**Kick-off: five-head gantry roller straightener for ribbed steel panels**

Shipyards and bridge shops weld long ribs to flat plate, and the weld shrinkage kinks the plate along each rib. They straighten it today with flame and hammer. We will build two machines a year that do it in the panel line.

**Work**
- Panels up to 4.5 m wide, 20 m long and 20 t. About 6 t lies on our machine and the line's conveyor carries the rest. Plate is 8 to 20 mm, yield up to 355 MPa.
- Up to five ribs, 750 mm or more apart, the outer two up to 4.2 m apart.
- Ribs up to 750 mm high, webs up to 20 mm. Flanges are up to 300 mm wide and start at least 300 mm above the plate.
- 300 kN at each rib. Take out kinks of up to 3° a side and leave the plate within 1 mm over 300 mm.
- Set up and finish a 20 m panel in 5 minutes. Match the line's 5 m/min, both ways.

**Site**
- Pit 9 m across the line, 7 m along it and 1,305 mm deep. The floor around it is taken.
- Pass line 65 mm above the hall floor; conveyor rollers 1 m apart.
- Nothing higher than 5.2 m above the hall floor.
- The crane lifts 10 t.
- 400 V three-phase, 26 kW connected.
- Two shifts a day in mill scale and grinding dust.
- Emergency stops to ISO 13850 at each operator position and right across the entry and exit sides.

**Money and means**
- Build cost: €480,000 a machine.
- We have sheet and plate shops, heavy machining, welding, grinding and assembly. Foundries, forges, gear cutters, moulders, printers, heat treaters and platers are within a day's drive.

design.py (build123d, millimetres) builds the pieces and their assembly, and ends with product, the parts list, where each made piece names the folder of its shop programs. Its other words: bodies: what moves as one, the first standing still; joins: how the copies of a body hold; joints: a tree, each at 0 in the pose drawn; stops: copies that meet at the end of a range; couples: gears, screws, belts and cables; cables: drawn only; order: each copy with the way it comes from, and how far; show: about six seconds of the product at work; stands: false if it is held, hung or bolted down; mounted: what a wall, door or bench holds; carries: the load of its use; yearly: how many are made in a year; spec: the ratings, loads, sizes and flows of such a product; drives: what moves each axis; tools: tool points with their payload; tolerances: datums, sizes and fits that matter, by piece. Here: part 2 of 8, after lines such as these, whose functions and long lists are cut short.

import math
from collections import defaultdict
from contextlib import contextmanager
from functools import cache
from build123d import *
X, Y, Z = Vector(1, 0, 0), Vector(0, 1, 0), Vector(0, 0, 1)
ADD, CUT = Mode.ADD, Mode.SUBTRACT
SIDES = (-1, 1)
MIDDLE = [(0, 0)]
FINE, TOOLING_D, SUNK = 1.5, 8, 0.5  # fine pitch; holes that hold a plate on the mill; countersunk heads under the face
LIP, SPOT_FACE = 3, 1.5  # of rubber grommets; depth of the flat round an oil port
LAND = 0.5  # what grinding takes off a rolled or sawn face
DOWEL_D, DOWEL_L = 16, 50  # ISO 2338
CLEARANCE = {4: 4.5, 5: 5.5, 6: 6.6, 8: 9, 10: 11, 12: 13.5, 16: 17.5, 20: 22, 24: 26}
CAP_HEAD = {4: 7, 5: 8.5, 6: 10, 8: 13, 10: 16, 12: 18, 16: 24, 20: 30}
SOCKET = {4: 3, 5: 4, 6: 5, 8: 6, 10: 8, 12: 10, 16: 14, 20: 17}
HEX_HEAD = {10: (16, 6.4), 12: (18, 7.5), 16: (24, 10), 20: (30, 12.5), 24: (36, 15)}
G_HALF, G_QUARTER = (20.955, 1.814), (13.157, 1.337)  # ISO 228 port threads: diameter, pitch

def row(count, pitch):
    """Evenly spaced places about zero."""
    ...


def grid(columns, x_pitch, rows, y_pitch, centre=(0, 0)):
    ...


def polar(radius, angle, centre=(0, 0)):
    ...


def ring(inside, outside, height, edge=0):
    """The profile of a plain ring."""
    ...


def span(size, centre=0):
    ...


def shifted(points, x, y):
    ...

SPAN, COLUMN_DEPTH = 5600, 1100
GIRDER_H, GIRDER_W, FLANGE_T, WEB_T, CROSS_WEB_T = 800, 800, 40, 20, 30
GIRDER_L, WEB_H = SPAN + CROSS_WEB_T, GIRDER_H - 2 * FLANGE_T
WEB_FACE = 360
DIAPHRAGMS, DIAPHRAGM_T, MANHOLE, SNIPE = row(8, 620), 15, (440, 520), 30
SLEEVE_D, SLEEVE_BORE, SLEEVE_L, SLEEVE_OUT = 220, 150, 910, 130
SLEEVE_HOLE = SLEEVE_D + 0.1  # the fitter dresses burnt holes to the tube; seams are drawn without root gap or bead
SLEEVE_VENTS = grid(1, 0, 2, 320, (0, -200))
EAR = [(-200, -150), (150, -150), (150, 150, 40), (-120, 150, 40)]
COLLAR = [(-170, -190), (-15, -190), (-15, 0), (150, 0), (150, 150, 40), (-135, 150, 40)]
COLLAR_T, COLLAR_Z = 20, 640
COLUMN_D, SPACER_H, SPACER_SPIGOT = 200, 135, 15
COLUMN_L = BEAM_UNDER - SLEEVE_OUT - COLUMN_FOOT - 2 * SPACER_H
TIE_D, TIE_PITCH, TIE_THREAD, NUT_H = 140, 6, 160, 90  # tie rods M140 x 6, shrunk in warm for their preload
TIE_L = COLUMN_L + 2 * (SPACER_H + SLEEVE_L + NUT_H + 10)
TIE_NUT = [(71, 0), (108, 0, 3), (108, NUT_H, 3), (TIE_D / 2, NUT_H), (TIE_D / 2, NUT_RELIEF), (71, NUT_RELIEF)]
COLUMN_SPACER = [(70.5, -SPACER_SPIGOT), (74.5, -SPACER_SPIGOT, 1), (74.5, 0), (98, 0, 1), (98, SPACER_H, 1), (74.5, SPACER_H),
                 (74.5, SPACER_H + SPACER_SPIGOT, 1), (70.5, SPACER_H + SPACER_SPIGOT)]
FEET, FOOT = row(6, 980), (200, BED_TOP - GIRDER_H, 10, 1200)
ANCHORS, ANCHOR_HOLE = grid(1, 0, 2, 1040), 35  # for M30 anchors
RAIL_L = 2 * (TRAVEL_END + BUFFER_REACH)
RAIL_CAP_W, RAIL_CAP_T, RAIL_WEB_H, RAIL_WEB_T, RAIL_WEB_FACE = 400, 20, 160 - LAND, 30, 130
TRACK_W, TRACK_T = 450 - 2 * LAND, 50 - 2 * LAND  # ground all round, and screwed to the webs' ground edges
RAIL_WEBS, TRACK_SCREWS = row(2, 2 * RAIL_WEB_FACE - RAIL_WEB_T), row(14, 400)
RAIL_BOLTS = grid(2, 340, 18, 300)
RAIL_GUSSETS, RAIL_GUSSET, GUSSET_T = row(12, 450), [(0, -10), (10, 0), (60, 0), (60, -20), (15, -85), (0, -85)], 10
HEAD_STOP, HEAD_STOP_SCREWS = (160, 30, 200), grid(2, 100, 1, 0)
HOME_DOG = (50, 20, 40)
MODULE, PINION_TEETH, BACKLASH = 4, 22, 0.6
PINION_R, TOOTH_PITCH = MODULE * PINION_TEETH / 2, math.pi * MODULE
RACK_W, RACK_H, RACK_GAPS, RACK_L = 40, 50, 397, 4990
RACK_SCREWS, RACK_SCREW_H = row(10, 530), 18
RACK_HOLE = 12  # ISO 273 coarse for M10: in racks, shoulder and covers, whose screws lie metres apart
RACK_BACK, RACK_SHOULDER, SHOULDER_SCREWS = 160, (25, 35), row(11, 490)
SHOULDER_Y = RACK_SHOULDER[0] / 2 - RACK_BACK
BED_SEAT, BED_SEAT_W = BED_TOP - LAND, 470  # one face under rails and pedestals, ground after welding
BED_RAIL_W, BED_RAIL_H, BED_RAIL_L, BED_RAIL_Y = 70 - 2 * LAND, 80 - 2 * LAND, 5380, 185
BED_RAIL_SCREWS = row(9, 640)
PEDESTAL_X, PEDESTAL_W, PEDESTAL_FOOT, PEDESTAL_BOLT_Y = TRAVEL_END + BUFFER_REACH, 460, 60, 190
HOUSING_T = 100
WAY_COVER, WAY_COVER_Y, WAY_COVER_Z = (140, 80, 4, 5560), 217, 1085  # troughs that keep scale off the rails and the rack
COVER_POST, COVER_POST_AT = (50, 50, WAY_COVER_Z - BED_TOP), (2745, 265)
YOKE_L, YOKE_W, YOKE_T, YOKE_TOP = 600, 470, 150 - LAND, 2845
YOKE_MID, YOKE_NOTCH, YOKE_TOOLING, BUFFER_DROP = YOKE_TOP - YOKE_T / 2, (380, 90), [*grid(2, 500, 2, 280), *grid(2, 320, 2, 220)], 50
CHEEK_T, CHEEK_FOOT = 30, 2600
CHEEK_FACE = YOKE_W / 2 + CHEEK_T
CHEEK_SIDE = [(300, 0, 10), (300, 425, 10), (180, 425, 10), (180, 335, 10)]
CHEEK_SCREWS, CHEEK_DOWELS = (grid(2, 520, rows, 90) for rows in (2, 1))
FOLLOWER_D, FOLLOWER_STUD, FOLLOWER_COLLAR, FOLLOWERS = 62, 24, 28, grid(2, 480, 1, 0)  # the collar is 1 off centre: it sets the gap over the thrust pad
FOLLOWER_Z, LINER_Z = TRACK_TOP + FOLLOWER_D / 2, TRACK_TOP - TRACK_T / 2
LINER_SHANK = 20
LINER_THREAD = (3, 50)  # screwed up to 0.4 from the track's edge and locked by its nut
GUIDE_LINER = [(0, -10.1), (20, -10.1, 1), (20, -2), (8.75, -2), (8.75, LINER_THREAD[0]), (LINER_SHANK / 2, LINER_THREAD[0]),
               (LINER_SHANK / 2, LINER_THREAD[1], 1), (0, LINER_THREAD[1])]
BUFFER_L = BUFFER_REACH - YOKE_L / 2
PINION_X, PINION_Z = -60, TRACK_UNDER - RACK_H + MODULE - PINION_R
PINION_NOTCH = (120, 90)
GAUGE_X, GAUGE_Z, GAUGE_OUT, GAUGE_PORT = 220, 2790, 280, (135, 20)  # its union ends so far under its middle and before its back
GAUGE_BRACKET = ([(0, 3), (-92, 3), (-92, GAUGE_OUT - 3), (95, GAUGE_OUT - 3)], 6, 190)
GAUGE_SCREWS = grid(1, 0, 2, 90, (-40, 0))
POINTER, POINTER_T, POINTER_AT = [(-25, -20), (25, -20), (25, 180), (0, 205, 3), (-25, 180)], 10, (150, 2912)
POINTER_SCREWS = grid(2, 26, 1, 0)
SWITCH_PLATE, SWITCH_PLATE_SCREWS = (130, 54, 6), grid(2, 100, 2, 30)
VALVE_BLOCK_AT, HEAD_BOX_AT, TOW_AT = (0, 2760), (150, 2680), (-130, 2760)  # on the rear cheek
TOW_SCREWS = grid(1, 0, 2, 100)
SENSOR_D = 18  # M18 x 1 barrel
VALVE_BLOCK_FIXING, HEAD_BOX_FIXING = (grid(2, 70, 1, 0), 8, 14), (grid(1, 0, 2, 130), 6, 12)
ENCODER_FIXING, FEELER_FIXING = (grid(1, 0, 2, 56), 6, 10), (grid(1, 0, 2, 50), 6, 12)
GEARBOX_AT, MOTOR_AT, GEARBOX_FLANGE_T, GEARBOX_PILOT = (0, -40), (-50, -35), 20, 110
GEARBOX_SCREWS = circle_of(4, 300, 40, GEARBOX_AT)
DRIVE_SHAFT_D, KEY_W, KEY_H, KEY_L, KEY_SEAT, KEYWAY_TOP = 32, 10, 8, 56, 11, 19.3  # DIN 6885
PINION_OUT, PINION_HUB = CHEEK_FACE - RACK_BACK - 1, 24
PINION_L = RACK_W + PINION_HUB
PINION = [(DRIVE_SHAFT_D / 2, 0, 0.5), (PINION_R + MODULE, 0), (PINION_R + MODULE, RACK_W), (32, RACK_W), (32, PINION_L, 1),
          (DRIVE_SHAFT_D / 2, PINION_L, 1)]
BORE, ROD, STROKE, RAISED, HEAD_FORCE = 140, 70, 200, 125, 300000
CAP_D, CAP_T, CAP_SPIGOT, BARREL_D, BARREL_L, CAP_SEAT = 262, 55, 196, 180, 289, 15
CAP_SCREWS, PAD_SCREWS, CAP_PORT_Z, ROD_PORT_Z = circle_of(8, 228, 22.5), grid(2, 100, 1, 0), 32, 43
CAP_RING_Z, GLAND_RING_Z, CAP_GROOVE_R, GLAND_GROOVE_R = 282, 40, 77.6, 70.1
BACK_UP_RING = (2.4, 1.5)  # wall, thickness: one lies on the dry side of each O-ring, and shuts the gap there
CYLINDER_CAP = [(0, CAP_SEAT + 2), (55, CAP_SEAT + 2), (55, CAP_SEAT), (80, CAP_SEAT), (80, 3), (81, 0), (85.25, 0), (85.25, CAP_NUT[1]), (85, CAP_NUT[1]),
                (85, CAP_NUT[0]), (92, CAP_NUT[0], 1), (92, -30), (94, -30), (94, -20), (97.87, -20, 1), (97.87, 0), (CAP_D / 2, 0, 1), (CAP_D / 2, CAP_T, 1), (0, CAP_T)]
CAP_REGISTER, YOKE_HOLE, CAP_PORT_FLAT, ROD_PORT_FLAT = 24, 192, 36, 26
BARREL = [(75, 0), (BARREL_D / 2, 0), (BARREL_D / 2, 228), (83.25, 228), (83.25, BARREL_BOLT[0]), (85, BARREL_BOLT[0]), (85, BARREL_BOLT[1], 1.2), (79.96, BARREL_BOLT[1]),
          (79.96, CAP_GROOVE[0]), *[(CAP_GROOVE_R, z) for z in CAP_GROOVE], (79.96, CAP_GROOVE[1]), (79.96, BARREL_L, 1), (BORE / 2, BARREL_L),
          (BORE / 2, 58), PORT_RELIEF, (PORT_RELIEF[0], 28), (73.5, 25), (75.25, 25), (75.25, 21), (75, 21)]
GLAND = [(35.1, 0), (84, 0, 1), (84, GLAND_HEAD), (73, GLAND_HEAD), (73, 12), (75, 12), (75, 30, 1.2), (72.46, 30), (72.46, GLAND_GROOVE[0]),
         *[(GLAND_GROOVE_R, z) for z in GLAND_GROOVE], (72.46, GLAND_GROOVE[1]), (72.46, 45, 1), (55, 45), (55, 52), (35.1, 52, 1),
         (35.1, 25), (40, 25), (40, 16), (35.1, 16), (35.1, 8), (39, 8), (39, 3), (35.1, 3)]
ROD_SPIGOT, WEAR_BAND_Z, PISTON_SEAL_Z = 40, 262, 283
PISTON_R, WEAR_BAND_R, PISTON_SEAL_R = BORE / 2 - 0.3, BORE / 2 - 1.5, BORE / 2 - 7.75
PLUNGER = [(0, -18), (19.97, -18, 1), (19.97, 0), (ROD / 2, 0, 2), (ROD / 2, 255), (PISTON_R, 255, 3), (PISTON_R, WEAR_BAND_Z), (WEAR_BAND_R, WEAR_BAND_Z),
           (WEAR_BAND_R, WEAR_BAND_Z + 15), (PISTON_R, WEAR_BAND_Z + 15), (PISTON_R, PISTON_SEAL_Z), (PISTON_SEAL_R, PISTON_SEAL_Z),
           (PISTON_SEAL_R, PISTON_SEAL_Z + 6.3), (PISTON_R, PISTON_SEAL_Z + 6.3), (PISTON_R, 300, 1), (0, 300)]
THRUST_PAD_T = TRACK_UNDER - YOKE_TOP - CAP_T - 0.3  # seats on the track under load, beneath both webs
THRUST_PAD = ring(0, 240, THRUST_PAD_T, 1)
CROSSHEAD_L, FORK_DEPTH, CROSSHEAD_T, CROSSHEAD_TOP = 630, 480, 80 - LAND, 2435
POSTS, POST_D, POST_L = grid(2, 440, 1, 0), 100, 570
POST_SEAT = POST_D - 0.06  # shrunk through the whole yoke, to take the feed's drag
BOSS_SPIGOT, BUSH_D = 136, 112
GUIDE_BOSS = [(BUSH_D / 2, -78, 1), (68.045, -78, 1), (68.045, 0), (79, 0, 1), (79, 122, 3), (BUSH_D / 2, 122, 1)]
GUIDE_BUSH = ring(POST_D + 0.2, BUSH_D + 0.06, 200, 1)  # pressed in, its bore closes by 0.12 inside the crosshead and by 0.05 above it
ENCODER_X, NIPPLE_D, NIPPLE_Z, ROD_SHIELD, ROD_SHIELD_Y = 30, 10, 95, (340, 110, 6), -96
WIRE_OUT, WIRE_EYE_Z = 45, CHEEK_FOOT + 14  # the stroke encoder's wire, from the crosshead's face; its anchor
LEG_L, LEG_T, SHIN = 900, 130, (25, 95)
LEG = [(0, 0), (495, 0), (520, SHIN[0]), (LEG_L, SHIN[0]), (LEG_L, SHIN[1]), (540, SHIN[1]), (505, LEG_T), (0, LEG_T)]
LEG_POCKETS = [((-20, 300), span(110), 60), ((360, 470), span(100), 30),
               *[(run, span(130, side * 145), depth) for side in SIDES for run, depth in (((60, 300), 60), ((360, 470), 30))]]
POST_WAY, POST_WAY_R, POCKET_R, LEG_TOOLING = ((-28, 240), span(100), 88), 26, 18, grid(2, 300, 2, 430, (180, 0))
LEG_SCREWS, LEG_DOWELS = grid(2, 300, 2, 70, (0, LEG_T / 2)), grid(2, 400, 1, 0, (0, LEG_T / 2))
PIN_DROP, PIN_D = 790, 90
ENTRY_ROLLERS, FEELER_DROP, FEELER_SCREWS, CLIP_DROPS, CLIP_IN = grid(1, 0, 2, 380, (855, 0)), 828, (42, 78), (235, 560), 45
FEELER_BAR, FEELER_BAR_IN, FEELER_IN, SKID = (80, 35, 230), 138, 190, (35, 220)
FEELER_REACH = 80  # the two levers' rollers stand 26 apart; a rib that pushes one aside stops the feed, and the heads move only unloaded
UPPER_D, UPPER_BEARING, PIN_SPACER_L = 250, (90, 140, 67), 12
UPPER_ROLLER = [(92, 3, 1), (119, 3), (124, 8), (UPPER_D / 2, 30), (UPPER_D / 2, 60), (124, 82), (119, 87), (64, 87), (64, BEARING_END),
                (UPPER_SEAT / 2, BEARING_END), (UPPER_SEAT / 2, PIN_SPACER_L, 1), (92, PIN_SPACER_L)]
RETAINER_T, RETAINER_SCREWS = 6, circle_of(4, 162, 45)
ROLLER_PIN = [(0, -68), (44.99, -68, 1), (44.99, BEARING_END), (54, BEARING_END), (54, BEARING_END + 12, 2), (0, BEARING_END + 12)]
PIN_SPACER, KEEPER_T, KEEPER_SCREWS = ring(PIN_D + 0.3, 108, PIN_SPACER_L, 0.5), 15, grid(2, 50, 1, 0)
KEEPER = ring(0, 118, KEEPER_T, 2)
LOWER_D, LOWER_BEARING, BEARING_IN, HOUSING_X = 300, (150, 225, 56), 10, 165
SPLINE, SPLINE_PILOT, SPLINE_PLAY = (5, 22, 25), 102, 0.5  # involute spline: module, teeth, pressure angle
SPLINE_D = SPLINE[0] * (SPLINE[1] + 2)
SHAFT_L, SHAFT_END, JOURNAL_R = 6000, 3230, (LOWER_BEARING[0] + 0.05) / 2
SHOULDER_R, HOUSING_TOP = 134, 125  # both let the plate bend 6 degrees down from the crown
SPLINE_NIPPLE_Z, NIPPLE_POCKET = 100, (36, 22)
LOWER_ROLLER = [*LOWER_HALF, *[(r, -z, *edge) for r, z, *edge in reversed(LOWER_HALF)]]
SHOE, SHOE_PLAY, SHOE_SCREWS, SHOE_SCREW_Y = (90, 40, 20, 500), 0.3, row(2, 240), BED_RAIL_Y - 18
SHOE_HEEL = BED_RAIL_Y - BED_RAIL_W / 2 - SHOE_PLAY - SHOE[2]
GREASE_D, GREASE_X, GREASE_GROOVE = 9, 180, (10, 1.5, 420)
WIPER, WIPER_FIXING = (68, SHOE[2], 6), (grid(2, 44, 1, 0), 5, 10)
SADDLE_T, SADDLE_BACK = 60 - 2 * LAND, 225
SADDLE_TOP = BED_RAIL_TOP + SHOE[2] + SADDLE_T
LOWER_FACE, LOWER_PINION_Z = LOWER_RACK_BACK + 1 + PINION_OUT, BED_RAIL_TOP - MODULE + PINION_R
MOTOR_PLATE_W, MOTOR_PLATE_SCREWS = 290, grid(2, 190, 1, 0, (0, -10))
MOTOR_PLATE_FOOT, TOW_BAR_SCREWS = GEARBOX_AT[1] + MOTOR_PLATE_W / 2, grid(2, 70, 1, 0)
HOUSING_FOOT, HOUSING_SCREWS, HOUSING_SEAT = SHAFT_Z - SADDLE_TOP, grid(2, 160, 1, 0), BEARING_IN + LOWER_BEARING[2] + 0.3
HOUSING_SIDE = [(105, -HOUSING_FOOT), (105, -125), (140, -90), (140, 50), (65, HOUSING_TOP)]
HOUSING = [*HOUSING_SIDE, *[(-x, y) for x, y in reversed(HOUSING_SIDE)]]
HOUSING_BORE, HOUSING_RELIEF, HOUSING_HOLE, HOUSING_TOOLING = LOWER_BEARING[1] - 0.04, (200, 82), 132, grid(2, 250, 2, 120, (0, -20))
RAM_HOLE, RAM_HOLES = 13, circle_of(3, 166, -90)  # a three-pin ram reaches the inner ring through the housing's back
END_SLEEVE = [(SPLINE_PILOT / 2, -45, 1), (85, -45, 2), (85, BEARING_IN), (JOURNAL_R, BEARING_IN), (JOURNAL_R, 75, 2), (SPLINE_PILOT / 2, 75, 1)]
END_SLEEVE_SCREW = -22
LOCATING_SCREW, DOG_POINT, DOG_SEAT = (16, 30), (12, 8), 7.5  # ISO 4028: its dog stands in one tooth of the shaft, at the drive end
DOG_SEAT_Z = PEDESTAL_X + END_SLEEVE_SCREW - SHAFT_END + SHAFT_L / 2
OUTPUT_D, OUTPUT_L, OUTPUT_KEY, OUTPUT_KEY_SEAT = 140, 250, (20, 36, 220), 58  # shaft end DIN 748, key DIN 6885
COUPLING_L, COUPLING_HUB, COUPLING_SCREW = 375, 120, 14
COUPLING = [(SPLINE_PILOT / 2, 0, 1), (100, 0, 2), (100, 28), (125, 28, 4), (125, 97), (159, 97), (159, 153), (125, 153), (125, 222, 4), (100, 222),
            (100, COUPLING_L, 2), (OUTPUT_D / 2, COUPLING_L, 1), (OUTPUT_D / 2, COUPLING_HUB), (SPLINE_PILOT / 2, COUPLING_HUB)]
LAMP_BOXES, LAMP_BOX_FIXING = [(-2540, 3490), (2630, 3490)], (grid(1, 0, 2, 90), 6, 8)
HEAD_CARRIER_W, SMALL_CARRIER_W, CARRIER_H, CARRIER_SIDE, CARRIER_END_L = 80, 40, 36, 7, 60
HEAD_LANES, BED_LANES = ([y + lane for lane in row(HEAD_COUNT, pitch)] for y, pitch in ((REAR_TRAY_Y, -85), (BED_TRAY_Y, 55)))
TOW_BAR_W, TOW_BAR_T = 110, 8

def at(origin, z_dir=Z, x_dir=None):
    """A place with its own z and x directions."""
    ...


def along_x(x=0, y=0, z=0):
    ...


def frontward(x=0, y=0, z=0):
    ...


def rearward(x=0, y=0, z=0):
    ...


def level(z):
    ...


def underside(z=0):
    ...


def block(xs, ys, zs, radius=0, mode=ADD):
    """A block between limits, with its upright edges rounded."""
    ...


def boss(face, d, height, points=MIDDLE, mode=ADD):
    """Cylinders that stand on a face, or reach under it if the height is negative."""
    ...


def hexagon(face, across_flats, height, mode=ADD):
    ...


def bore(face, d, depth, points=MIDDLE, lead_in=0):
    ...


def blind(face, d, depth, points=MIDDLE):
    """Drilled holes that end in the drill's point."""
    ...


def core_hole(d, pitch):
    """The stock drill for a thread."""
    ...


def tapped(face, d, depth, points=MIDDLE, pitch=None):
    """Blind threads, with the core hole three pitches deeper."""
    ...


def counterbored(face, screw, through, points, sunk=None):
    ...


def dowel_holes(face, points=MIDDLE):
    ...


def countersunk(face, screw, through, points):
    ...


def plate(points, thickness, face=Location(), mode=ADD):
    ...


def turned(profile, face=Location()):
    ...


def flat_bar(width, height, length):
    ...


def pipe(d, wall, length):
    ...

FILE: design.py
def box_tube(width, height, wall, length):
    block(span(width), span(height), span(length), 2 * wall)
    block(span(width - 2 * wall), span(height - 2 * wall), span(length), wall, CUT)


def channel(width, height, wall, length):
    block(span(width), (0, height), span(length))
    block(span(width - 2 * wall), (wall, height), span(length), mode=CUT)


def angle_bar(width, height, wall, length):
    block((0, width), (0, wall), span(length))
    block((0, wall), (0, height), span(length))


def bend_radius(thickness):
    return 1.25 * thickness


def folded(path, thickness, width):
    """Sheet bent along a path of its middle plane, from z = 0 to its width."""
    points = [Vector(p) for p in path]
    ways = [(b - a).normalized() for a, b in zip(points, points[1:])]
    skins = []
    for side in SIDES:
        offsets = [Z.cross(way) * (side * thickness / 2) for way in ways]
        skin = [tuple(points[0] + offsets[0])[:2]]
        for k in range(1, len(ways)):
            outer = ways[k - 1].cross(ways[k]).Z * side < 0
            skin.append((*tuple(points[k] + offsets[k - 1] + offsets[k])[:2], bend_radius(thickness) + outer * thickness))
        skins.append([*skin, tuple(points[-1] + offsets[-1])[:2]])
    plate(skins[0] + skins[1][::-1], width)


def bent(path, d, wall, radius):
    """Tube, or rod if it has no wall, bent through the corners of a path."""
    with BuildLine(mode=Mode.PRIVATE) as spine:
        FilletPolyline(*path, radius=radius)
    with BuildSketch(Plane(path[0], z_dir=Vector(path[1]) - Vector(path[0])), mode=Mode.PRIVATE) as section:
        Circle(d / 2)
        if wall:
            Circle(d / 2 - wall, mode=CUT)
    sweep(section.sketch, spine.wire())


def own_screws(fixing, seat):
    """A bought unit's mounting screws: (places, size, length under its face)."""
    # some are ordered apart; all are drawn and listed in one with their unit
    points, d, length = fixing
    boss(level(0), d, -length, points)
    boss(level(seat), CAP_HEAD[d], d, points)


def nut(d, across_flats, height):
    hexagon(level(0), across_flats, height)
    bore(level(height), d, height)


def lock_nut(d, across_flats, steel, height):
    nut(d, across_flats, steel)
    turned([(d / 2, steel), (0.47 * across_flats, steel), (0.4 * across_flats, height), (d / 2, height)])


def grommet(hole, sheet):
    """A rubber plug with a lip on each side of a sheet."""
    r, lip = hole / 2, hole / 2 + LIP
    turned([(0, -sheet - LIP), (lip, -sheet - LIP, 1), (lip, -sheet), (r, -sheet), (r, 0), (lip, 0), (lip, LIP, 1), (0, LIP)])


def window_grommet(width, height, sheet, radius=0):
    block(span(width), span(height), (-sheet, 0), radius)
    for z in (-sheet - LIP, 0):
        block(span(width + 2 * LIP), span(height + 2 * LIP), (z, z + LIP), radius + LIP)


def edge_trim(width, height, sheet, radius=0):
    window_grommet(width, height, sheet, radius)
    block(span(width - 10), span(height - 10), (-sheet - LIP, LIP), 5, CUT)


def end_bush(d, passage):
    """A rubber cap that is stretched over the end of a pipe."""
    turned([(d / 2 - 0.3, -10), (d / 2 + 2.5, -10), (d / 2 + 2.5, 4, 1), (passage / 2, 4, 1), (passage / 2, 0), (d / 2 - 0.3, 0)])


def flank(module, teeth, angle, thinner, radii):
    """(radius, degrees from the tooth's middle) along an involute flank."""
    pitch_r = module * teeth / 2
    base_r = pitch_r * math.cos(math.radians(angle))

    def involute(r):
        pressure = math.acos(min(base_r / r, 1))
        return math.tan(pressure) - pressure

    half = (math.pi * module / 2 - thinner) / (2 * pitch_r) + involute(pitch_r)
    return [(r, math.degrees(half - involute(r))) for r in radii]


def toothed(module, teeth, angle, backlash):
    """The section of a spur gear or an involute spline."""
    root, tip = module * (teeth / 2 - 1.25), module * (teeth / 2 + 1)
    foot = max(root, module * teeth / 2 * math.cos(math.radians(angle)))
    curve = flank(module, teeth, angle, backlash, [foot + (tip - foot) * k / 4 for k in range(5)])
    step, heel = 360 / teeth, curve[0][1] + 0.4
    with BuildLine(mode=Mode.PRIVATE) as tooth:
        for side in SIDES:
            Spline(*[polar(r, side * a) for r, a in curve])
            if foot > root:
                Line(polar(root, side * heel), polar(foot, side * curve[0][1]))
        ThreePointArc(polar(tip, -curve[-1][1]), (tip, 0), polar(tip, curve[-1][1]))
        Line(polar(root, heel), polar(root, step - heel))
    return Face(Wire([edge.rotate(Axis.Z, k * step) for k in range(teeth) for edge in tooth.edges()]))


# ---------------------------------------------------------------- standard fasteners


@cache
def make_cap_screw(d, length):
    with BuildPart() as screw:
        boss(level(0), d, -length)
        boss(level(0), CAP_HEAD[d], d)
        hexagon(level(d), SOCKET[d], -0.55 * d, CUT)
    return screw.part


@cache
def make_hex_bolt(d, length):
    with BuildPart() as bolt:
        boss(level(0), d, -length)
        hexagon(level(0), *HEX_HEAD[d])
    return bolt.part


@cache
def make_countersunk_screw(d, length):
    with BuildPart() as screw:
        turned([(0, 0), (1.12 * d, 0), (d / 2, -0.62 * d), (d / 2, -length), (0, -length)])
        hexagon(level(0), 0.625 * d, -0.44 * d, CUT)
    return screw.part


@cache
def make_set_screw(d, length):
    with BuildPart() as screw:
        boss(level(0), d, -length)
        hexagon(level(0), d / 2, -0.39 * length, CUT)
    return screw.part


@cache
def make_dowel():
    with BuildPart() as piece:
        turned(ring(0, DOWEL_D, DOWEL_L, 1.6))
    return piece.part


# ---------------------------------------------------------------- portal


def top_of(height):
    """The upper face of a bar that lies along its own z: (across, along)."""
    return at((0, height / 2, 0), Y, -X)


def side_of(width, side=-1):
    """A side face of such a bar: (along, up)."""
    return at((side * width / 2, 0, 0), X * side, Z * -side)


@cache
def make_girder_flange():
    with BuildPart() as piece:
        flat_bar(GIRDER_W, FLANGE_T, GIRDER_L)
    return piece.part


@cache
def make_beam_sole():
    with BuildPart() as piece:
        flat_bar(GIRDER_W, FLANGE_T, GIRDER_L)
        bore(top_of(FLANGE_T), 20, FLANGE_T, RAIL_BOLTS)
    return piece.part


@cache
def make_bed_top():
    with BuildPart() as piece:
        flat_bar(GIRDER_W, FLANGE_T, GIRDER_L)
        block(span(BED_SEAT_W), span(2 * LAND, -FLANGE_T / 2), span(GIRDER_L), mode=CUT)
        bore(top_of(FLANGE_T), 12, FLANGE_T, [(side * BED_RAIL_Y, x) for side in SIDES for x in BED_RAIL_SCREWS])
        bore(top_of(FLANGE_T), 20, FLANGE_T, grid(2, 2 * PEDESTAL_BOLT_Y, 2, 2 * PEDESTAL_X + HOUSING_T))
    return piece.part


@cache
def make_girder_web():
    with BuildPart() as piece:
        flat_bar(WEB_T, WEB_H, SPAN - CROSS_WEB_T)
    return piece.part


@cache
def make_diaphragm():
    with BuildPart() as piece:
        with BuildSketch() as plan:
            Rectangle(2 * (WEB_FACE - WEB_T), WEB_H)
            chamfer(plan.vertices(), SNIPE)
            RectangleRounded(*MANHOLE, 120, mode=CUT)
        extrude(amount=DIAPHRAGM_T)
    return piece.part


@cache
def make_cross_web():
    with BuildPart() as piece:
        block(span(COLUMN_DEPTH - SLEEVE_D), span(WEB_H), (0, CROSS_WEB_T))
        bore(level(CROSS_WEB_T), 60, CROSS_WEB_T)  # vents the box
    return piece.part


@cache
def make_girder_ear():
    with BuildPart() as piece:
        plate(EAR, FLANGE_T)
        bore(level(FLANGE_T), SLEEVE_HOLE, FLANGE_T)
    return piece.part


@cache
def make_sleeve_collar():
    with BuildPart() as piece:
        plate(COLLAR, COLLAR_T)
        bore(level(COLLAR_T), SLEEVE_HOLE, COLLAR_T)
    return piece.part


@cache
def make_column_sleeve():
    with BuildPart() as piece:
        pipe(SLEEVE_D, (SLEEVE_D - SLEEVE_BORE) / 2, SLEEVE_L)
        bore(frontward(y=-SLEEVE_D / 2), 14, SLEEVE_D / 2, SLEEVE_VENTS)
    return piece.part


@cache
def make_column():
    with BuildPart() as piece:
        pipe(COLUMN_D, (COLUMN_D - SLEEVE_BORE) / 2, COLUMN_L)  # a tube round a tie rod: too long for the lathe
    return piece.part


@cache
def make_column_spacer():
    with BuildPart() as piece:
        turned(COLUMN_SPACER)
    return piece.part


@cache
def make_tie_rod():
    with BuildPart() as piece:
        boss(level(0), TIE_D, TIE_L)
    return piece.part


@cache
def make_tie_nut():
    with BuildPart() as piece:
        turned(TIE_NUT)
        for angle in range(0, 360, 60):  # tommy bar holes
            blind(Rot(0, 0, angle) * along_x(TIE_NUT[1][0], 0, NUT_H / 2), 16, 18)
    return piece.part


@cache
def make_bed_foot():
    with BuildPart() as piece:
        box_tube(*FOOT)
        bore(top_of(FOOT[1]), ANCHOR_HOLE, FOOT[1], ANCHORS)
    return piece.part


@cache
def make_rail_cap():
    with BuildPart() as piece:
        flat_bar(RAIL_CAP_W, RAIL_CAP_T, RAIL_L)
        bore(top_of(RAIL_CAP_T), 24, RAIL_CAP_T, RAIL_BOLTS)
    return piece.part


@cache
def make_rail_web():
    with BuildPart() as piece:
        flat_bar(RAIL_WEB_T, RAIL_WEB_H, RAIL_L)
        tapped(frontward(y=-RAIL_WEB_H / 2), 12, 26, [(0, x) for x in TRACK_SCREWS])
    return piece.part


@cache
def make_head_track():
    with BuildPart() as piece:
        under = frontward(y=-TRACK_T / 2)
        flat_bar(TRACK_W, TRACK_T, RAIL_L)
        countersunk(under, 12, TRACK_T, [(y, x) for y in RAIL_WEBS for x in TRACK_SCREWS])
        tapped(under, 10, 28, [(SHOULDER_Y, x) for x in SHOULDER_SCREWS])
        for end in (level(RAIL_L / 2), underside(-RAIL_L / 2)):
            tapped(end, 16, 30, HEAD_STOP_SCREWS)
    return piece.part


@cache
def make_rail_gusset():
    with BuildPart() as piece:
        plate(RAIL_GUSSET, GUSSET_T)
    return piece.part


@cache
def make_home_dog():
    with BuildPart() as piece:
        flat_bar(*HOME_DOG)
    return piece.part


@cache
def make_rack_shoulder():
    with BuildPart() as piece:
        width, height = RACK_SHOULDER
        flat_bar(width, height, RACK_L)
        bore(side_of(width), 10, width, [(x, height / 2 - RACK_SCREW_H) for x in RACK_SCREWS])
        bore(top_of(height), RACK_HOLE, height, [(0, x) for x in SHOULDER_SCREWS])
    return piece.part


@cache
def make_rack():
    with BuildPart() as piece:
        slope = math.tan(math.radians(20))
        mouth, root = TOOTH_PITCH / 4 + MODULE * slope, TOOTH_PITCH / 4 - 1.25 * MODULE * slope
        top, floor = RACK_H / 2, RACK_H / 2 - 2.25 * MODULE
        teeth = [p for x in row(RACK_GAPS, TOOTH_PITCH) for p in ((x - mouth, top), (x - root, floor), (x + root, floor), (x + mouth, top))]
        plate([(-RACK_L / 2, -top), (-RACK_L / 2, top), *teeth, (RACK_L / 2, top), (RACK_L / 2, -top)], -RACK_W, side_of(RACK_W))
        bore(side_of(RACK_W), RACK_HOLE, RACK_W, [(x, RACK_SCREW_H - top) for x in RACK_SCREWS])
    return piece.part


@cache
def make_bed_rail():
    with BuildPart() as piece:
        flat_bar(BED_RAIL_W, BED_RAIL_H, BED_RAIL_L)
        countersunk(top_of(BED_RAIL_H), 12, BED_RAIL_H, [(0, x) for x in BED_RAIL_SCREWS])
        tapped(side_of(BED_RAIL_W), 10, 25, [(x, BED_RAIL_H / 2 - RACK_H + RACK_SCREW_H) for x in RACK_SCREWS])
    return piece.part


@cache
def make_way_cover():
    with BuildPart() as piece:
        channel(*WAY_COVER)
        bore(frontward(), RACK_HOLE, WAY_COVER[2], grid(1, 0, 2, 2 * COVER_POST_AT[0], (COVER_POST_AT[1] - WAY_COVER_Y, 0)))
    return piece.part


@cache
def make_cover_post():
    with BuildPart() as piece:
        flat_bar(*COVER_POST)
        tapped(level(COVER_POST[2] / 2), 10, 25)
    return piece.part


@cache
def make_head_stop():
    with BuildPart() as piece:
        flat_bar(*HEAD_STOP)
        bore(top_of(HEAD_STOP[1]), CLEARANCE[16], HEAD_STOP[1], shifted(HEAD_STOP_SCREWS, 0, (HEAD_STOP[2] - TRACK_T) / 2))
    return piece.part


# ---------------------------------------------------------------- carriage


def on_cheek(x, z, points=MIDDLE):
    return shifted(points, x, z - CHEEK_FOOT)


def cheek_holes():
    face = level(CHEEK_T)
    bore(face, CLEARANCE[16], CHEEK_T, on_cheek(0, YOKE_MID, CHEEK_SCREWS))
    bore(face, DOWEL_D, CHEEK_T, on_cheek(0, YOKE_MID, CHEEK_DOWELS))
    bore(face, FOLLOWER_COLLAR, CHEEK_T, on_cheek(0, FOLLOWER_Z, FOLLOWERS))
    bore(face, LINER_SHANK, CHEEK_T, on_cheek(0, LINER_Z, FOLLOWERS))


@cache
def make_yoke():
    with BuildPart() as piece:
        block(span(YOKE_L), span(YOKE_W), (0, YOKE_T))
        bore(level(YOKE_T), YOKE_HOLE, YOKE_T)
        bore(level(YOKE_T), CAP_SPIGOT, CAP_REGISTER, lead_in=1)
        tapped(level(YOKE_T), 16, 32, CAP_SCREWS)
        bore(underside(), POST_SEAT, YOKE_T, POSTS, lead_in=1)
        bore(level(YOKE_T), TOOLING_D, YOKE_T, YOKE_TOOLING)  # hold it on the mill
        for side in SIDES:
            cheek_seat = at((0, side * YOKE_W / 2, YOKE_T / 2), Y * side)
            block(span(YOKE_NOTCH[0]), span(2 * YOKE_NOTCH[1], side * YOKE_W / 2), (0, YOKE_T), 30, CUT)
            tapped(cheek_seat, 16, 30, CHEEK_SCREWS)
            dowel_holes(cheek_seat, CHEEK_DOWELS)
            tapped(at((side * YOKE_L / 2, 0, YOKE_T - BUFFER_DROP), X * side), 10, 16)
    return piece.part


@cache
def make_front_cheek():
    with BuildPart() as piece:
        face = level(CHEEK_T)
        lug = [(70, 335, 10), (70, 420, 10), (-70, 420, 10), (-70, 335, 10)]
        plate([*CHEEK_SIDE, *lug, *[(-x, y, r) for x, y, r in reversed(CHEEK_SIDE)]], CHEEK_T)
        cheek_holes()
        bore(face, GEARBOX_PILOT, CHEEK_T, on_cheek(PINION_X, PINION_Z), lead_in=1)
        bore(face, 12, CHEEK_T, on_cheek(PINION_X, PINION_Z, GEARBOX_SCREWS))
        bore(face, 8, CHEEK_T, on_cheek(GAUGE_X, GAUGE_Z, GAUGE_SCREWS))
        bore(face, 6, CHEEK_T, on_cheek(*POINTER_AT, POINTER_SCREWS))
        bore(face, SENSOR_D, CHEEK_T, on_cheek(0, FOLLOWER_Z))
        bore(face, 6, CHEEK_T, on_cheek(0, FOLLOWER_Z, SWITCH_PLATE_SCREWS))
        bore(face, 6, CHEEK_T, on_cheek(ENCODER_X, WIRE_EYE_Z))
    return piece.part


@cache
def make_rear_cheek():
    with BuildPart() as piece:
        face = level(CHEEK_T)
        hose_notch = [(-30, 0), (-30, 45, 15), (30, 45, 15), (30, 0)]
        plate([*CHEEK_SIDE, *[(-x, y, r) for x, y, r in reversed(CHEEK_SIDE)], *hose_notch], CHEEK_T)
        cheek_holes()
        bore(face, 50, CHEEK_T, on_cheek(0, YOKE_TOP + CAP_PORT_Z))
        bore(face, 8, CHEEK_T, on_cheek(*VALVE_BLOCK_AT, VALVE_BLOCK_FIXING[0]))
        bore(face, 6, CHEEK_T, on_cheek(*HEAD_BOX_AT, HEAD_BOX_FIXING[0]))
        bore(face, 12, CHEEK_T, on_cheek(*TOW_AT, TOW_SCREWS))
    return piece.part


@cache
def make_guide_liner():
    with BuildPart() as piece:
        turned(GUIDE_LINER)
        bore(along_x(LINER_SHANK, 0, LINER_THREAD[1] - 5), 4, 2 * LINER_SHANK)  # for the pin that turns it
    return piece.part


@cache
def make_guide_post():
    with BuildPart() as piece:
        boss(level(0), POST_D, -POST_L)
        tapped(level(0), 12, 32, KEEPER_SCREWS)
    return piece.part


@cache
def make_track_roller():
    with BuildPart() as piece:
        # ring and stud drawn as one
        turned([(0, -30.5), (FOLLOWER_D / 2, -30.5, 1), (FOLLOWER_D / 2, -0.8, 1), (22, -0.8), (22, 0), (FOLLOWER_COLLAR / 2, 0), (FOLLOWER_COLLAR / 2, 22),
                (FOLLOWER_STUD / 2, 22), (FOLLOWER_STUD / 2, 49.5, 1), (0, 49.5)])
        hexagon(level(49.5), 14, -8, CUT)
    return piece.part


@cache
def make_roller_nut():
    with BuildPart() as piece:
        nut(FOLLOWER_STUD, 36, 12)
    return piece.part


@cache
def make_thin_nut_m20():
    with BuildPart() as piece:
        nut(20, 30, 10)
    return piece.part


@cache
def make_buffer():
    with BuildPart() as piece:
        turned([(0, -12), (5, -12), (5, 0), (25, 0), (25, BUFFER_L, 4), (0, BUFFER_L)])
    return piece.part


@cache
def make_proximity_switch():
    with BuildPart() as piece:
        boss(level(0), SENSOR_D, -80)
        hexagon(level(0), 24, 4)
        boss(level(4), 14, 16)
    return piece.part


@cache
def make_head_junction_box():
    with BuildPart() as piece:
        block(span(40), span(150), (0, 4), 6)
        block(span(140), span(110), (0, 80), 8)
        boss(along_x(70, 0, 40), SENSOR_D, 70)  # the approach sensor looks at the next head's box
        own_screws(HEAD_BOX_FIXING, 4)
    return piece.part


@cache
def make_counterbalance_valve():
    with BuildPart() as piece:
        block(span(100), span(80), (0, 70), 3)
        hexagon(Pos(0, 20, 70), 27, 45)
        boss(at((32, 40, 35), Y), 22, 60)
        own_screws(VALVE_BLOCK_FIXING, 70)
    return piece.part


@cache
def make_gauge_bracket():
    with BuildPart() as piece:
        _, thickness, width = GAUGE_BRACKET
        folded(*GAUGE_BRACKET)
        face = at((0, GAUGE_OUT, width / 2), Y)
        bore(face, 21, thickness)
        bore(face, 16, thickness, GAUGE_SCREWS)
        bore(face, CLEARANCE[8], GAUGE_OUT, GAUGE_SCREWS)
    return piece.part


def dial(d, depth, stud):
    """A gauge's case with its bezel, ticks, needle and rear stud."""
    turned([(0, -18), (stud / 2, -18), (stud / 2, 0), (0.46 * d, 0), (0.46 * d, 0.7 * depth), (d / 2, 0.7 * depth), (d / 2, depth, 0.02 * d),
            (0.43 * d, depth), (0.42 * d, 0.85 * depth), (0, 0.85 * depth)])
    plate([(-0.02 * d, -0.1 * d), (0.02 * d, -0.1 * d), (0, 0.3 * d)], 2, level(0.85 * depth) * Rot(0, 0, 130))
    boss(level(0.85 * depth), 0.08 * d, 3)
    with Locations(*[level(0.85 * depth) * Rot(0, 0, angle) * Pos(0, 0.36 * d) for angle in row(11, 27)]):
        Box(0.012 * d, 0.07 * d, 1, mode=CUT)


@cache
def make_head_gauge():
    with BuildPart() as piece:
        port = frontward(z=GAUGE_PORT[1])
        dial(180, 55, 20)
        boss(port, G_HALF[0], GAUGE_PORT[0])  # G1/2 B, EN 837-1
        hexagon(port * level(GAUGE_PORT[0] - 25), 27, 25)
    return piece.part


@cache
def make_pointer():
    with BuildPart() as piece:
        plate(POINTER, POINTER_T)
        bore(level(POINTER_T), CLEARANCE[6], POINTER_T, POINTER_SCREWS)
    return piece.part


@cache
def make_switch_plate():
    with BuildPart() as piece:
        width, height, thickness = SWITCH_PLATE
        block(span(width), span(height), (0, thickness), 6)
        bore(level(thickness), 40, thickness)
        bore(level(thickness), CLEARANCE[6], thickness, SWITCH_PLATE_SCREWS)
    return piece.part


# ---------------------------------------------------------------- traverse drive


@cache
def make_traverse_gear_motor():
    with BuildPart() as piece:
        with BuildSketch():
            with Locations(GEARBOX_AT):
                Circle(138)
                RectangleRounded(256, 256, 22, rotation=-5)
        extrude(amount=GEARBOX_FLANGE_T)
        bore(level(GEARBOX_FLANGE_T), CLEARANCE[12], GEARBOX_FLANGE_T, GEARBOX_SCREWS)
        turned([(0, GEARBOX_FLANGE_T), (128, GEARBOX_FLANGE_T), (124, 150, 16), (0, 150)], Pos(*GEARBOX_AT))
        turned([(0, 150), (72, 150), (72, 175), (62, 175), (62, 310), (76, 310), (76, 450, 12), (56, 450), (56, 446), (0, 446)], Pos(*MOTOR_AT))
        with Locations(*[Pos(*MOTOR_AT, 242) * Rot(0, 0, angle) for angle in range(0, 180, 30)]):
            Box(146, 5, 136)  # cooling fins
        block(span(64, MOTOR_AT[0]), (MOTOR_AT[1] + 55, MOTOR_AT[1] + 125), (185, 285), 6)  # terminal box
        boss(level(0), GEARBOX_PILOT - 0.04, -12)
        boss(level(0), 60, PINION_L + 1 - PINION_OUT)
        boss(level(100), 40.1, -200, mode=CUT)
    return piece.part


@cache
def make_traverse_output():
    with BuildPart() as piece:
        turned([(0, -PINION_OUT), (DRIVE_SHAFT_D / 2, -PINION_OUT, 1), (DRIVE_SHAFT_D / 2, PINION_L - PINION_OUT), (20, PINION_L - PINION_OUT), (20, 100), (0, 100)])
        block((KEY_SEAT, 20), span(KEY_W), span(KEY_L, PINION_L / 2 - PINION_OUT), mode=CUT)
    return piece.part


@cache
def make_pinion_key():
    with BuildPart() as piece:
        block((KEY_SEAT, KEY_SEAT + KEY_H), span(KEY_W), span(KEY_L))
    return piece.part


@cache
def make_pinion():
    with BuildPart() as piece:
        extrude(toothed(MODULE, PINION_TEETH, 20, BACKLASH), RACK_W, dir=Z)
        turned([(0, RACK_W), *PINION[3:5], (0, PINION_L)])
        bore(level(PINION_L), DRIVE_SHAFT_D, PINION_L, lead_in=1)
        bore(underside(), DRIVE_SHAFT_D, 1, lead_in=0.5)
        block((0, KEYWAY_TOP), span(KEY_W), (0, PINION_L), mode=CUT)
        boss(along_x(z=RACK_W + PINION_HUB / 2), 8, PINION_R, mode=CUT)
    return piece.part


# ---------------------------------------------------------------- press cylinder


@cache
def make_cylinder_cap():
    with BuildPart() as piece:
        turned(CYLINDER_CAP)
        counterbored(level(CAP_T), 16, CAP_T, CAP_SCREWS)
        tapped(level(CAP_T), 8, 14, PAD_SCREWS)
        port = rearward(0, CAP_D / 2 - SPOT_FACE, CAP_PORT_Z)
        boss(port, CAP_PORT_FLAT, 2 * SPOT_FACE, mode=CUT)
        tapped(port, G_HALF[0], 17, pitch=G_HALF[1])  # port G1/2, ISO 1179-1
        blind(port, 10, CAP_D / 2 - 32)
        blind(underside(CAP_SEAT + 2), 12, CAP_PORT_Z - CAP_SEAT + 5, [(0, -30)])
    return piece.part


@cache
def make_cylinder_barrel():
    with BuildPart() as piece:
        turned(BARREL)
        # screwed home in its own cap and marked under the cap's port before this port is cut; the two stay a pair
        port = rearward(0, BARREL_D / 2 - SPOT_FACE, ROD_PORT_Z)
        boss(port, ROD_PORT_FLAT, 2 * SPOT_FACE, mode=CUT)
        bore(port, G_QUARTER[0], 25)  # port G1/4, ISO 1179-1
    return piece.part


@cache
def make_cylinder_gland():
    with BuildPart() as piece:
        turned(GLAND)
        blind(underside(), 8, 8, grid(2, 104, 1, 0))  # for a pin spanner
    return piece.part


@cache
def make_plunger():
    with BuildPart() as piece:
        turned(PLUNGER)
        tapped(underside(PLUNGER[0][1]), 20, 36)
    return piece.part


@cache
def make_thrust_pad():
    with BuildPart() as piece:
        turned(THRUST_PAD)
        countersunk(level(THRUST_PAD_T), 8, THRUST_PAD_T, PAD_SCREWS)
    return piece.part

@cache
def make_piston_seal():
    with BuildPart() as piece:
        turned(ring(2 * PISTON_SEAL_R, BORE + 2, 6.1, 2.4))
    return piece.part


@cache
def make_wear_band():
    with BuildPart() as piece:
        turned(ring(2 * WEAR_BAND_R, BORE - 0.04, 14.8))
        block((0, BORE), span(3), (0, 15), mode=CUT)
    return piece.part


@cache
def make_rod_seal():
    with BuildPart() as piece:
        turned([(35.1, 0), (39.9, 0), (40.3, 8.8), (38.8, 8.8), (37.5, 4), (36.2, 8.8), (34.6, 8.8)])
    return piece.part


@cache
def make_rod_wiper():
    with BuildPart() as piece:
        turned([(34.5, 0), (39, 0), (39, 4.8), (36.5, 4.8)])
    return piece.part


@cache
def make_gland_o_ring():
    with BuildPart() as piece:
        Torus(71.5, 1.5)
    return piece.part


@cache
def make_cap_o_ring():
    with BuildPart() as piece:
        Torus(79, 1.5)
    return piece.part


def back_up_ring(groove_r):
    wall, thickness = BACK_UP_RING
    turned(ring(2 * groove_r, 2 * (groove_r + wall), thickness))
    block((0, 2 * groove_r), span(1), (0, thickness), mode=CUT)  # its scarf cut is drawn square


@cache
def make_gland_back_up_ring():
    with BuildPart() as piece:
        back_up_ring(GLAND_GROOVE_R)
    return piece.part


@cache
def make_cap_back_up_ring():
    with BuildPart() as piece:
        back_up_ring(CAP_GROOVE_R)
    return piece.part


def adaptor(port, across_flats, passage, length=10):
    boss(level(0), port[0], -12)
    hexagon(level(0), across_flats, length)
    boss(level(length), 18, 14)
    bore(level(length + 14), passage, length + 26)


@cache
def make_cap_adaptor():
    with BuildPart() as piece:
        adaptor(G_HALF, 27, 10, 140)  # its union lies outside the rear cheek
    return piece.part


@cache
def make_barrel_adaptor():
    with BuildPart() as piece:
        adaptor(G_QUARTER, 19, 7)
    return piece.part


@cache
def make_drain_adaptor():
    with BuildPart() as piece:
        adaptor(G_HALF, 27, 10)
    return piece.part


# ---------------------------------------------------------------- fork


def over_leg(side, points):
    return [(side * (CROSSHEAD_L / 2 - inward), y) for y, inward in points]


@cache
def make_crosshead():
    with BuildPart() as piece:
        face = level(CROSSHEAD_T)
        block(span(CROSSHEAD_L), span(FORK_DEPTH), (0, CROSSHEAD_T))
        bore(face, BOSS_SPIGOT, CROSSHEAD_T, POSTS, lead_in=1)
        bore(face, ROD_SPIGOT, 20, lead_in=1)
        bore(face, CLEARANCE[20], CROSSHEAD_T)
        for side in SIDES:
            bore(face, CLEARANCE[20], CROSSHEAD_T, over_leg(side, LEG_SCREWS))
            bore(face, DOWEL_D, CROSSHEAD_T, over_leg(side, LEG_DOWELS))
        tapped(frontward(ENCODER_X, -FORK_DEPTH / 2, CROSSHEAD_T / 2), 6, 13, ENCODER_FIXING[0])
    return piece.part


@cache
def make_guide_boss():
    with BuildPart() as piece:
        turned(GUIDE_BOSS)
        boss(frontward(z=NIPPLE_Z), NIPPLE_D, 100, mode=CUT)
    return piece.part


@cache
def make_guide_bush():
    with BuildPart() as piece:
        turned(GUIDE_BUSH)
        boss(frontward(z=NIPPLE_Z - GUIDE_BOSS[0][1]), 6, 100, mode=CUT)
    return piece.part


@cache
def make_grease_nipple():
    with BuildPart() as piece:
        turned([(0, -6), (NIPPLE_D / 2, -6), (NIPPLE_D / 2, 8), (2.5, 12), (3.3, 15), (2, 18), (0, 18)])
        hexagon(level(0), 17, 8)
    return piece.part


@cache
def make_rod_shield():
    with BuildPart() as piece:
        width, height, thickness = ROD_SHIELD
        plate([(-width / 2, 0), (width / 2, 0), (width / 2, height, 10), (-width / 2, height, 10)], thickness)
    return piece.part


@cache
def make_fork_leg():
    with BuildPart() as piece:
        plate(LEG, FORK_DEPTH, frontward(y=FORK_DEPTH / 2))
        for run, across, depth, radius in [*[(*pocket, POCKET_R) for pocket in LEG_POCKETS], (*POST_WAY, POST_WAY_R)]:
            block(run, across, (LEG_T - depth, LEG_T), radius, CUT)
        bore(level(LEG_T), TOOLING_D, LEG_T, LEG_TOOLING)  # hold it on the mill
        bore(level(SHIN[1]), PIN_D, LEG_T, [(PIN_DROP, 0)], lead_in=1)
        tapped(level(SHIN[1]), 24, 40, ENTRY_ROLLERS, FINE)
        tapped(at((0, 0, 0), -X, -Y), 20, 36, LEG_SCREWS)
        dowel_holes(at((0, 0, 0), -X, -Y), LEG_DOWELS)
        for side in SIDES:
            edge = at((0, side * FORK_DEPTH / 2, 0), Y * side)
            tapped(edge, 10, 23, [(FEELER_DROP, -side * inward) for inward in FEELER_SCREWS])
            tapped(edge, 6, 13, [(drop, -side * CLIP_IN) for drop in CLIP_DROPS])
    return piece.part


@cache
def make_upper_roller():
    with BuildPart() as piece:
        turned(UPPER_ROLLER)
        tapped(underside(PIN_SPACER_L), 6, 13, RETAINER_SCREWS)
    return piece.part


@cache
def make_roller_pin():
    with BuildPart() as piece:
        turned(ROLLER_PIN)
        tapped(underside(ROLLER_PIN[0][1]), 12, 32, KEEPER_SCREWS)
    return piece.part


@cache
def make_pin_spacer():
    with BuildPart() as piece:
        turned(PIN_SPACER)
    return piece.part


@cache
def make_keeper_plate():
    with BuildPart() as piece:
        turned(KEEPER)
        bore(level(KEEPER_T), CLEARANCE[12], KEEPER_T, KEEPER_SCREWS)
    return piece.part


def bearing_ring(sizes, outer):
    inside, outside, width = sizes
    parting = (inside + outside) / 2  # rollers and seals are drawn in one with the rings
    turned(ring(parting + 0.1, outside, width, 1) if outer else ring(inside, parting, width, 1))


@cache
def make_upper_bearing_inner():
    with BuildPart() as piece:
        bearing_ring(UPPER_BEARING, outer=False)
    return piece.part


@cache
def make_upper_bearing_outer():
    with BuildPart() as piece:
        bearing_ring(UPPER_BEARING, outer=True)
    return piece.part


@cache
def make_bearing_retainer():
    with BuildPart() as piece:
        turned(ring(128, 183, RETAINER_T))
        countersunk(level(RETAINER_T), 6, RETAINER_T, RETAINER_SCREWS)
    return piece.part


@cache
def make_entry_roller():
    with BuildPart() as piece:
        # ring and stud drawn as one
        turned([(0, -35), (12, -35, 1), (12, 0), (20, 0), (20, 45), (45, 45, 5), (45, 85, 5), (0, 85)])
        hexagon(level(85), 14, -8, CUT)
    return piece.part


@cache
def make_feeler_bar():
    with BuildPart() as piece:
        width, height, _ = FEELER_BAR
        flat_bar(*FEELER_BAR)
        bore(side_of(width), CLEARANCE[10], width, [(FEELER_BAR_IN - inward, 0) for inward in FEELER_SCREWS])
        bore(top_of(height), 6, height, shifted(FEELER_FIXING[0], -15, FEELER_BAR_IN - FEELER_IN))
    return piece.part


@cache
def make_feeler_skid():
    with BuildPart() as piece:
        Cylinder(SKID[0] / 2, SKID[1])
    return piece.part


@cache
def make_rib_feeler():
    with BuildPart() as piece:
        # its sprung lever and roller are drawn in one with its case
        block(span(50), (-80, FEELER_REACH + 16), (0, 40), 6)
        turned([(0, 40), (12, 40), (12, 50), (32, 50, 4), (32, 125, 4), (10, 125), (10, 135), (0, 135)], Pos(0, FEELER_REACH))
        bore(level(40), 16, 12, [(0, -60)])
        own_screws(FEELER_FIXING, 40)
    return piece.part


@cache
def make_feeler_plug():
    with BuildPart() as piece:
        turned([(0, -9), (8, -9), (8, 0), (15, 0), (15, 45, 5), (0, 45)])
        hexagon(level(0), 32, 14)
    return piece.part


@cache
def make_cable_clip():
    with BuildPart() as piece:
        block(span(34), span(24), (0, 26), 4)
        bore(frontward(0, -12, 13), 15, 24)
        boss(level(0), 6, -10)
    return piece.part


@cache
def make_stroke_encoder():
    with BuildPart() as piece:
        block(span(36), span(76), (0, 5), 4)
        block(span(36), span(40), (5, 30))
        boss(along_x(-18, 0, WIRE_OUT), 50, 36)
        boss(along_x(-18, 0, WIRE_OUT), 38, -36)
        boss(at((0, 20, WIRE_OUT), Y), 12, 22)
        own_screws(ENCODER_FIXING, 5)
    return piece.part


@cache
def make_wire_eye():
    with BuildPart() as piece:
        boss(level(0), 6, -9)
        hexagon(level(0), 10, 25)
        bore(frontward(0, -5, FORK_DEPTH / 2 + WIRE_OUT - CHEEK_FACE), 3, 10)
    return piece.part


# ---------------------------------------------------------------- lower units and feed


def spline_bore():
    """The outline of the broach for the feed shaft."""
    curve = flank(*SPLINE, -SPLINE_PLAY, (SPLINE_PILOT / 2 - 1, 53, 56.5, SPLINE_D / 2 + 0.5))
    space = [*[(r, -a) for r, a in curve], *reversed(curve)]
    return [polar(r, a + 360 * k / SPLINE[1]) for k in range(SPLINE[1]) for r, a in space]


def splined(profile, *set_screws, screw=12):
    turned(profile)
    plate(spline_bore(), 1000, level(-500), CUT)
    for z in set_screws:
        boss(along_x(z=z), screw, 100, mode=CUT)


@cache
def make_saddle():
    with BuildPart() as piece:
        edge, housings = CHEEK_T - LOWER_FACE, row(2, 2 * HOUSING_X + HOUSING_T)
        plate_screw_z = LOWER_PINION_Z - MOTOR_PLATE_SCREWS[0][1] - SADDLE_TOP + SADDLE_T
        block(span(YOKE_L), (edge, SADDLE_BACK), (0, SADDLE_T))
        block(span(PINION_NOTCH[0], PINION_X), span(2 * PINION_NOTCH[1], edge), (0, SADDLE_T), 15, CUT)
        bore(level(SADDLE_T), CLEARANCE[12], SADDLE_T, [(x, side * SHOE_SCREW_Y) for x in SHOE_SCREWS for side in SIDES])
        bore(underside(), CLEARANCE[20], SADDLE_T, [(x, y) for x in housings for y, _ in HOUSING_SCREWS])
        bore(underside(), DOWEL_D, SADDLE_T, [(x, 0) for x in housings])
        tapped(frontward(PINION_X, edge, plate_screw_z), 12, 32, [(x, 0) for x, _ in MOTOR_PLATE_SCREWS])
        for side, y in zip(SIDES, (edge, SADDLE_BACK)):
            nipple = at((GREASE_X, y, SADDLE_T / 2), Y * side)
            tapped(at((side * YOKE_L / 2, 0, SADDLE_T / 2), X * side), 10, 16)
            tapped(nipple, NIPPLE_D, 9, pitch=1)
            blind(nipple, GREASE_D, abs(y) - BED_RAIL_Y + 5)
            bore(underside() * Pos(GREASE_X, -side * BED_RAIL_Y), GREASE_D - 3, SADDLE_T / 2)
    return piece.part


@cache
def make_saddle_shoe():
    with BuildPart() as piece:
        _, _, wall, length = SHOE
        middle, (groove_w, groove_depth, groove_l) = BED_RAIL_Y - SHOE_HEEL, GREASE_GROOVE
        angle_bar(*SHOE)
        bore(frontward(), 12, wall, [(SHOE_SCREW_Y - SHOE_HEEL, x) for x in SHOE_SCREWS])
        bore(frontward(), GREASE_D, wall, grid(1, 0, 2, 2 * GREASE_X, (middle, 0)))
        with BuildSketch(Plane((middle, wall, 0), Z, Y)):
            SlotCenterToCenter(groove_l, groove_w)
        extrude(amount=-groove_depth, mode=CUT)
        for side in SIDES:
            tapped(at((middle, wall / 2, side * length / 2), Z * side), 5, 12, WIPER_FIXING[0])
    return piece.part


@cache
def make_way_wiper():
    with BuildPart() as piece:
        width, height, thickness = WIPER
        plate([(-height / 2, thickness), (2 - height / 2, 0), (height / 2 - 2, 0), (height / 2 - 2, thickness)], width, along_x(-width / 2))
        own_screws(WIPER_FIXING, thickness)
    return piece.part


@cache
def make_motor_plate():
    with BuildPart() as piece:
        block(span(MOTOR_PLATE_W), span(MOTOR_PLATE_W, GEARBOX_AT[1]), (0, CHEEK_T), 15)
        bore(level(CHEEK_T), GEARBOX_PILOT, CHEEK_T, lead_in=1)
        bore(level(CHEEK_T), 12, CHEEK_T, GEARBOX_SCREWS)
        countersunk(level(CHEEK_T), 12, CHEEK_T, MOTOR_PLATE_SCREWS)
        tapped(rearward(0, MOTOR_PLATE_FOOT, CHEEK_T / 2), 8, 16, TOW_BAR_SCREWS)
    return piece.part


@cache
def make_saddle_tow_bar():
    with BuildPart() as piece:
        lanes = [y + LOWER_FACE - CHEEK_T / 2 for y in BED_LANES]
        block(span(TOW_BAR_W), (lanes[0] - SMALL_CARRIER_W / 2, CHEEK_T / 2), (0, TOW_BAR_T), 6)
        countersunk(underside(), 8, TOW_BAR_T, TOW_BAR_SCREWS)
        bore(level(TOW_BAR_T), 6, TOW_BAR_T, [(x, y) for _, x in LAMP_BOX_FIXING[0] for y in lanes])
    return piece.part


@cache
def make_bearing_housing():
    with BuildPart() as piece:
        plate(HOUSING, HOUSING_T)
        bore(underside(), HOUSING_BORE, HOUSING_SEAT, lead_in=1)
        bore(underside(), *HOUSING_RELIEF)
        bore(underside(), HOUSING_HOLE, HOUSING_T)
        bore(level(HOUSING_T), RAM_HOLE, HOUSING_T, RAM_HOLES)
        tapped(frontward(0, -HOUSING_FOOT, HOUSING_T / 2), 20, 35, HOUSING_SCREWS)
        dowel_holes(frontward(0, -HOUSING_FOOT, HOUSING_T / 2))
        bore(level(HOUSING_T), TOOLING_D, HOUSING_T, HOUSING_TOOLING)  # hold it on the mill
    return piece.part


@cache
def make_lower_roller():
    with BuildPart() as piece:
        seat = rearward(0, SHOULDER_R - NIPPLE_POCKET[1], SPLINE_NIPPLE_Z)
        splined(LOWER_ROLLER)
        boss(seat, *NIPPLE_POCKET, mode=CUT)
        bore(seat, NIPPLE_D, 9)
        bore(seat, core_hole(NIPPLE_D, 1), SHOULDER_R / 2)
    return piece.part


@cache
def make_lower_bearing_inner():
    with BuildPart() as piece:
        bearing_ring(LOWER_BEARING, outer=False)
    return piece.part


@cache
def make_lower_bearing_outer():
    with BuildPart() as piece:
        bearing_ring(LOWER_BEARING, outer=True)
    return piece.part


@cache
def make_spline_shaft():
    with BuildPart() as piece:
        extrude(toothed(*SPLINE, 0), SHAFT_L / 2, both=True)
        blind(along_x(SPLINE_D / 2, 0, DOG_SEAT_Z), DOG_POINT[0], DOG_SEAT)
    return piece.part


@cache
def make_end_sleeve():
    with BuildPart() as piece:
        splined(END_SLEEVE, END_SLEEVE_SCREW, screw=LOCATING_SCREW[0])
    return piece.part


@cache
def make_locating_screw():
    with BuildPart() as screw:
        (d, length), (dog_d, dog_l) = LOCATING_SCREW, DOG_POINT
        boss(level(0), dog_d, dog_l)
        boss(level(dog_l), d, length - dog_l)
        hexagon(level(length), d / 2, -10, CUT)
    return screw.part


@cache
def make_pedestal():
    with BuildPart() as piece:
        height, half = SADDLE_TOP - BED_SEAT, HOUSING_SIDE[0][0]
        right = [(PEDESTAL_W / 2, 0), (PEDESTAL_W / 2, PEDESTAL_FOOT), (half, PEDESTAL_FOOT, 15), (half, height)]
        plate([*right, *[(-x, *rest) for x, *rest in reversed(right)]], HOUSING_T)
        counterbored(frontward(z=HOUSING_T / 2), 20, height, HOUSING_SCREWS, 28)
        dowel_holes(rearward(0, height, HOUSING_T / 2))
        bore(frontward(z=HOUSING_T / 2), CLEARANCE[20], PEDESTAL_FOOT, grid(2, 2 * PEDESTAL_BOLT_Y, 1, 0))
    return piece.part


@cache
def make_feed_coupling():
    with BuildPart() as piece:
        # its crowned hubs, sleeves and bolts are drawn as one
        splined(COUPLING, COUPLING_SCREW)
        block((0, OUTPUT_KEY_SEAT + OUTPUT_KEY[0] + 0.4), span(OUTPUT_KEY[1]), (COUPLING_HUB, COUPLING_L), mode=CUT)
    return piece.part
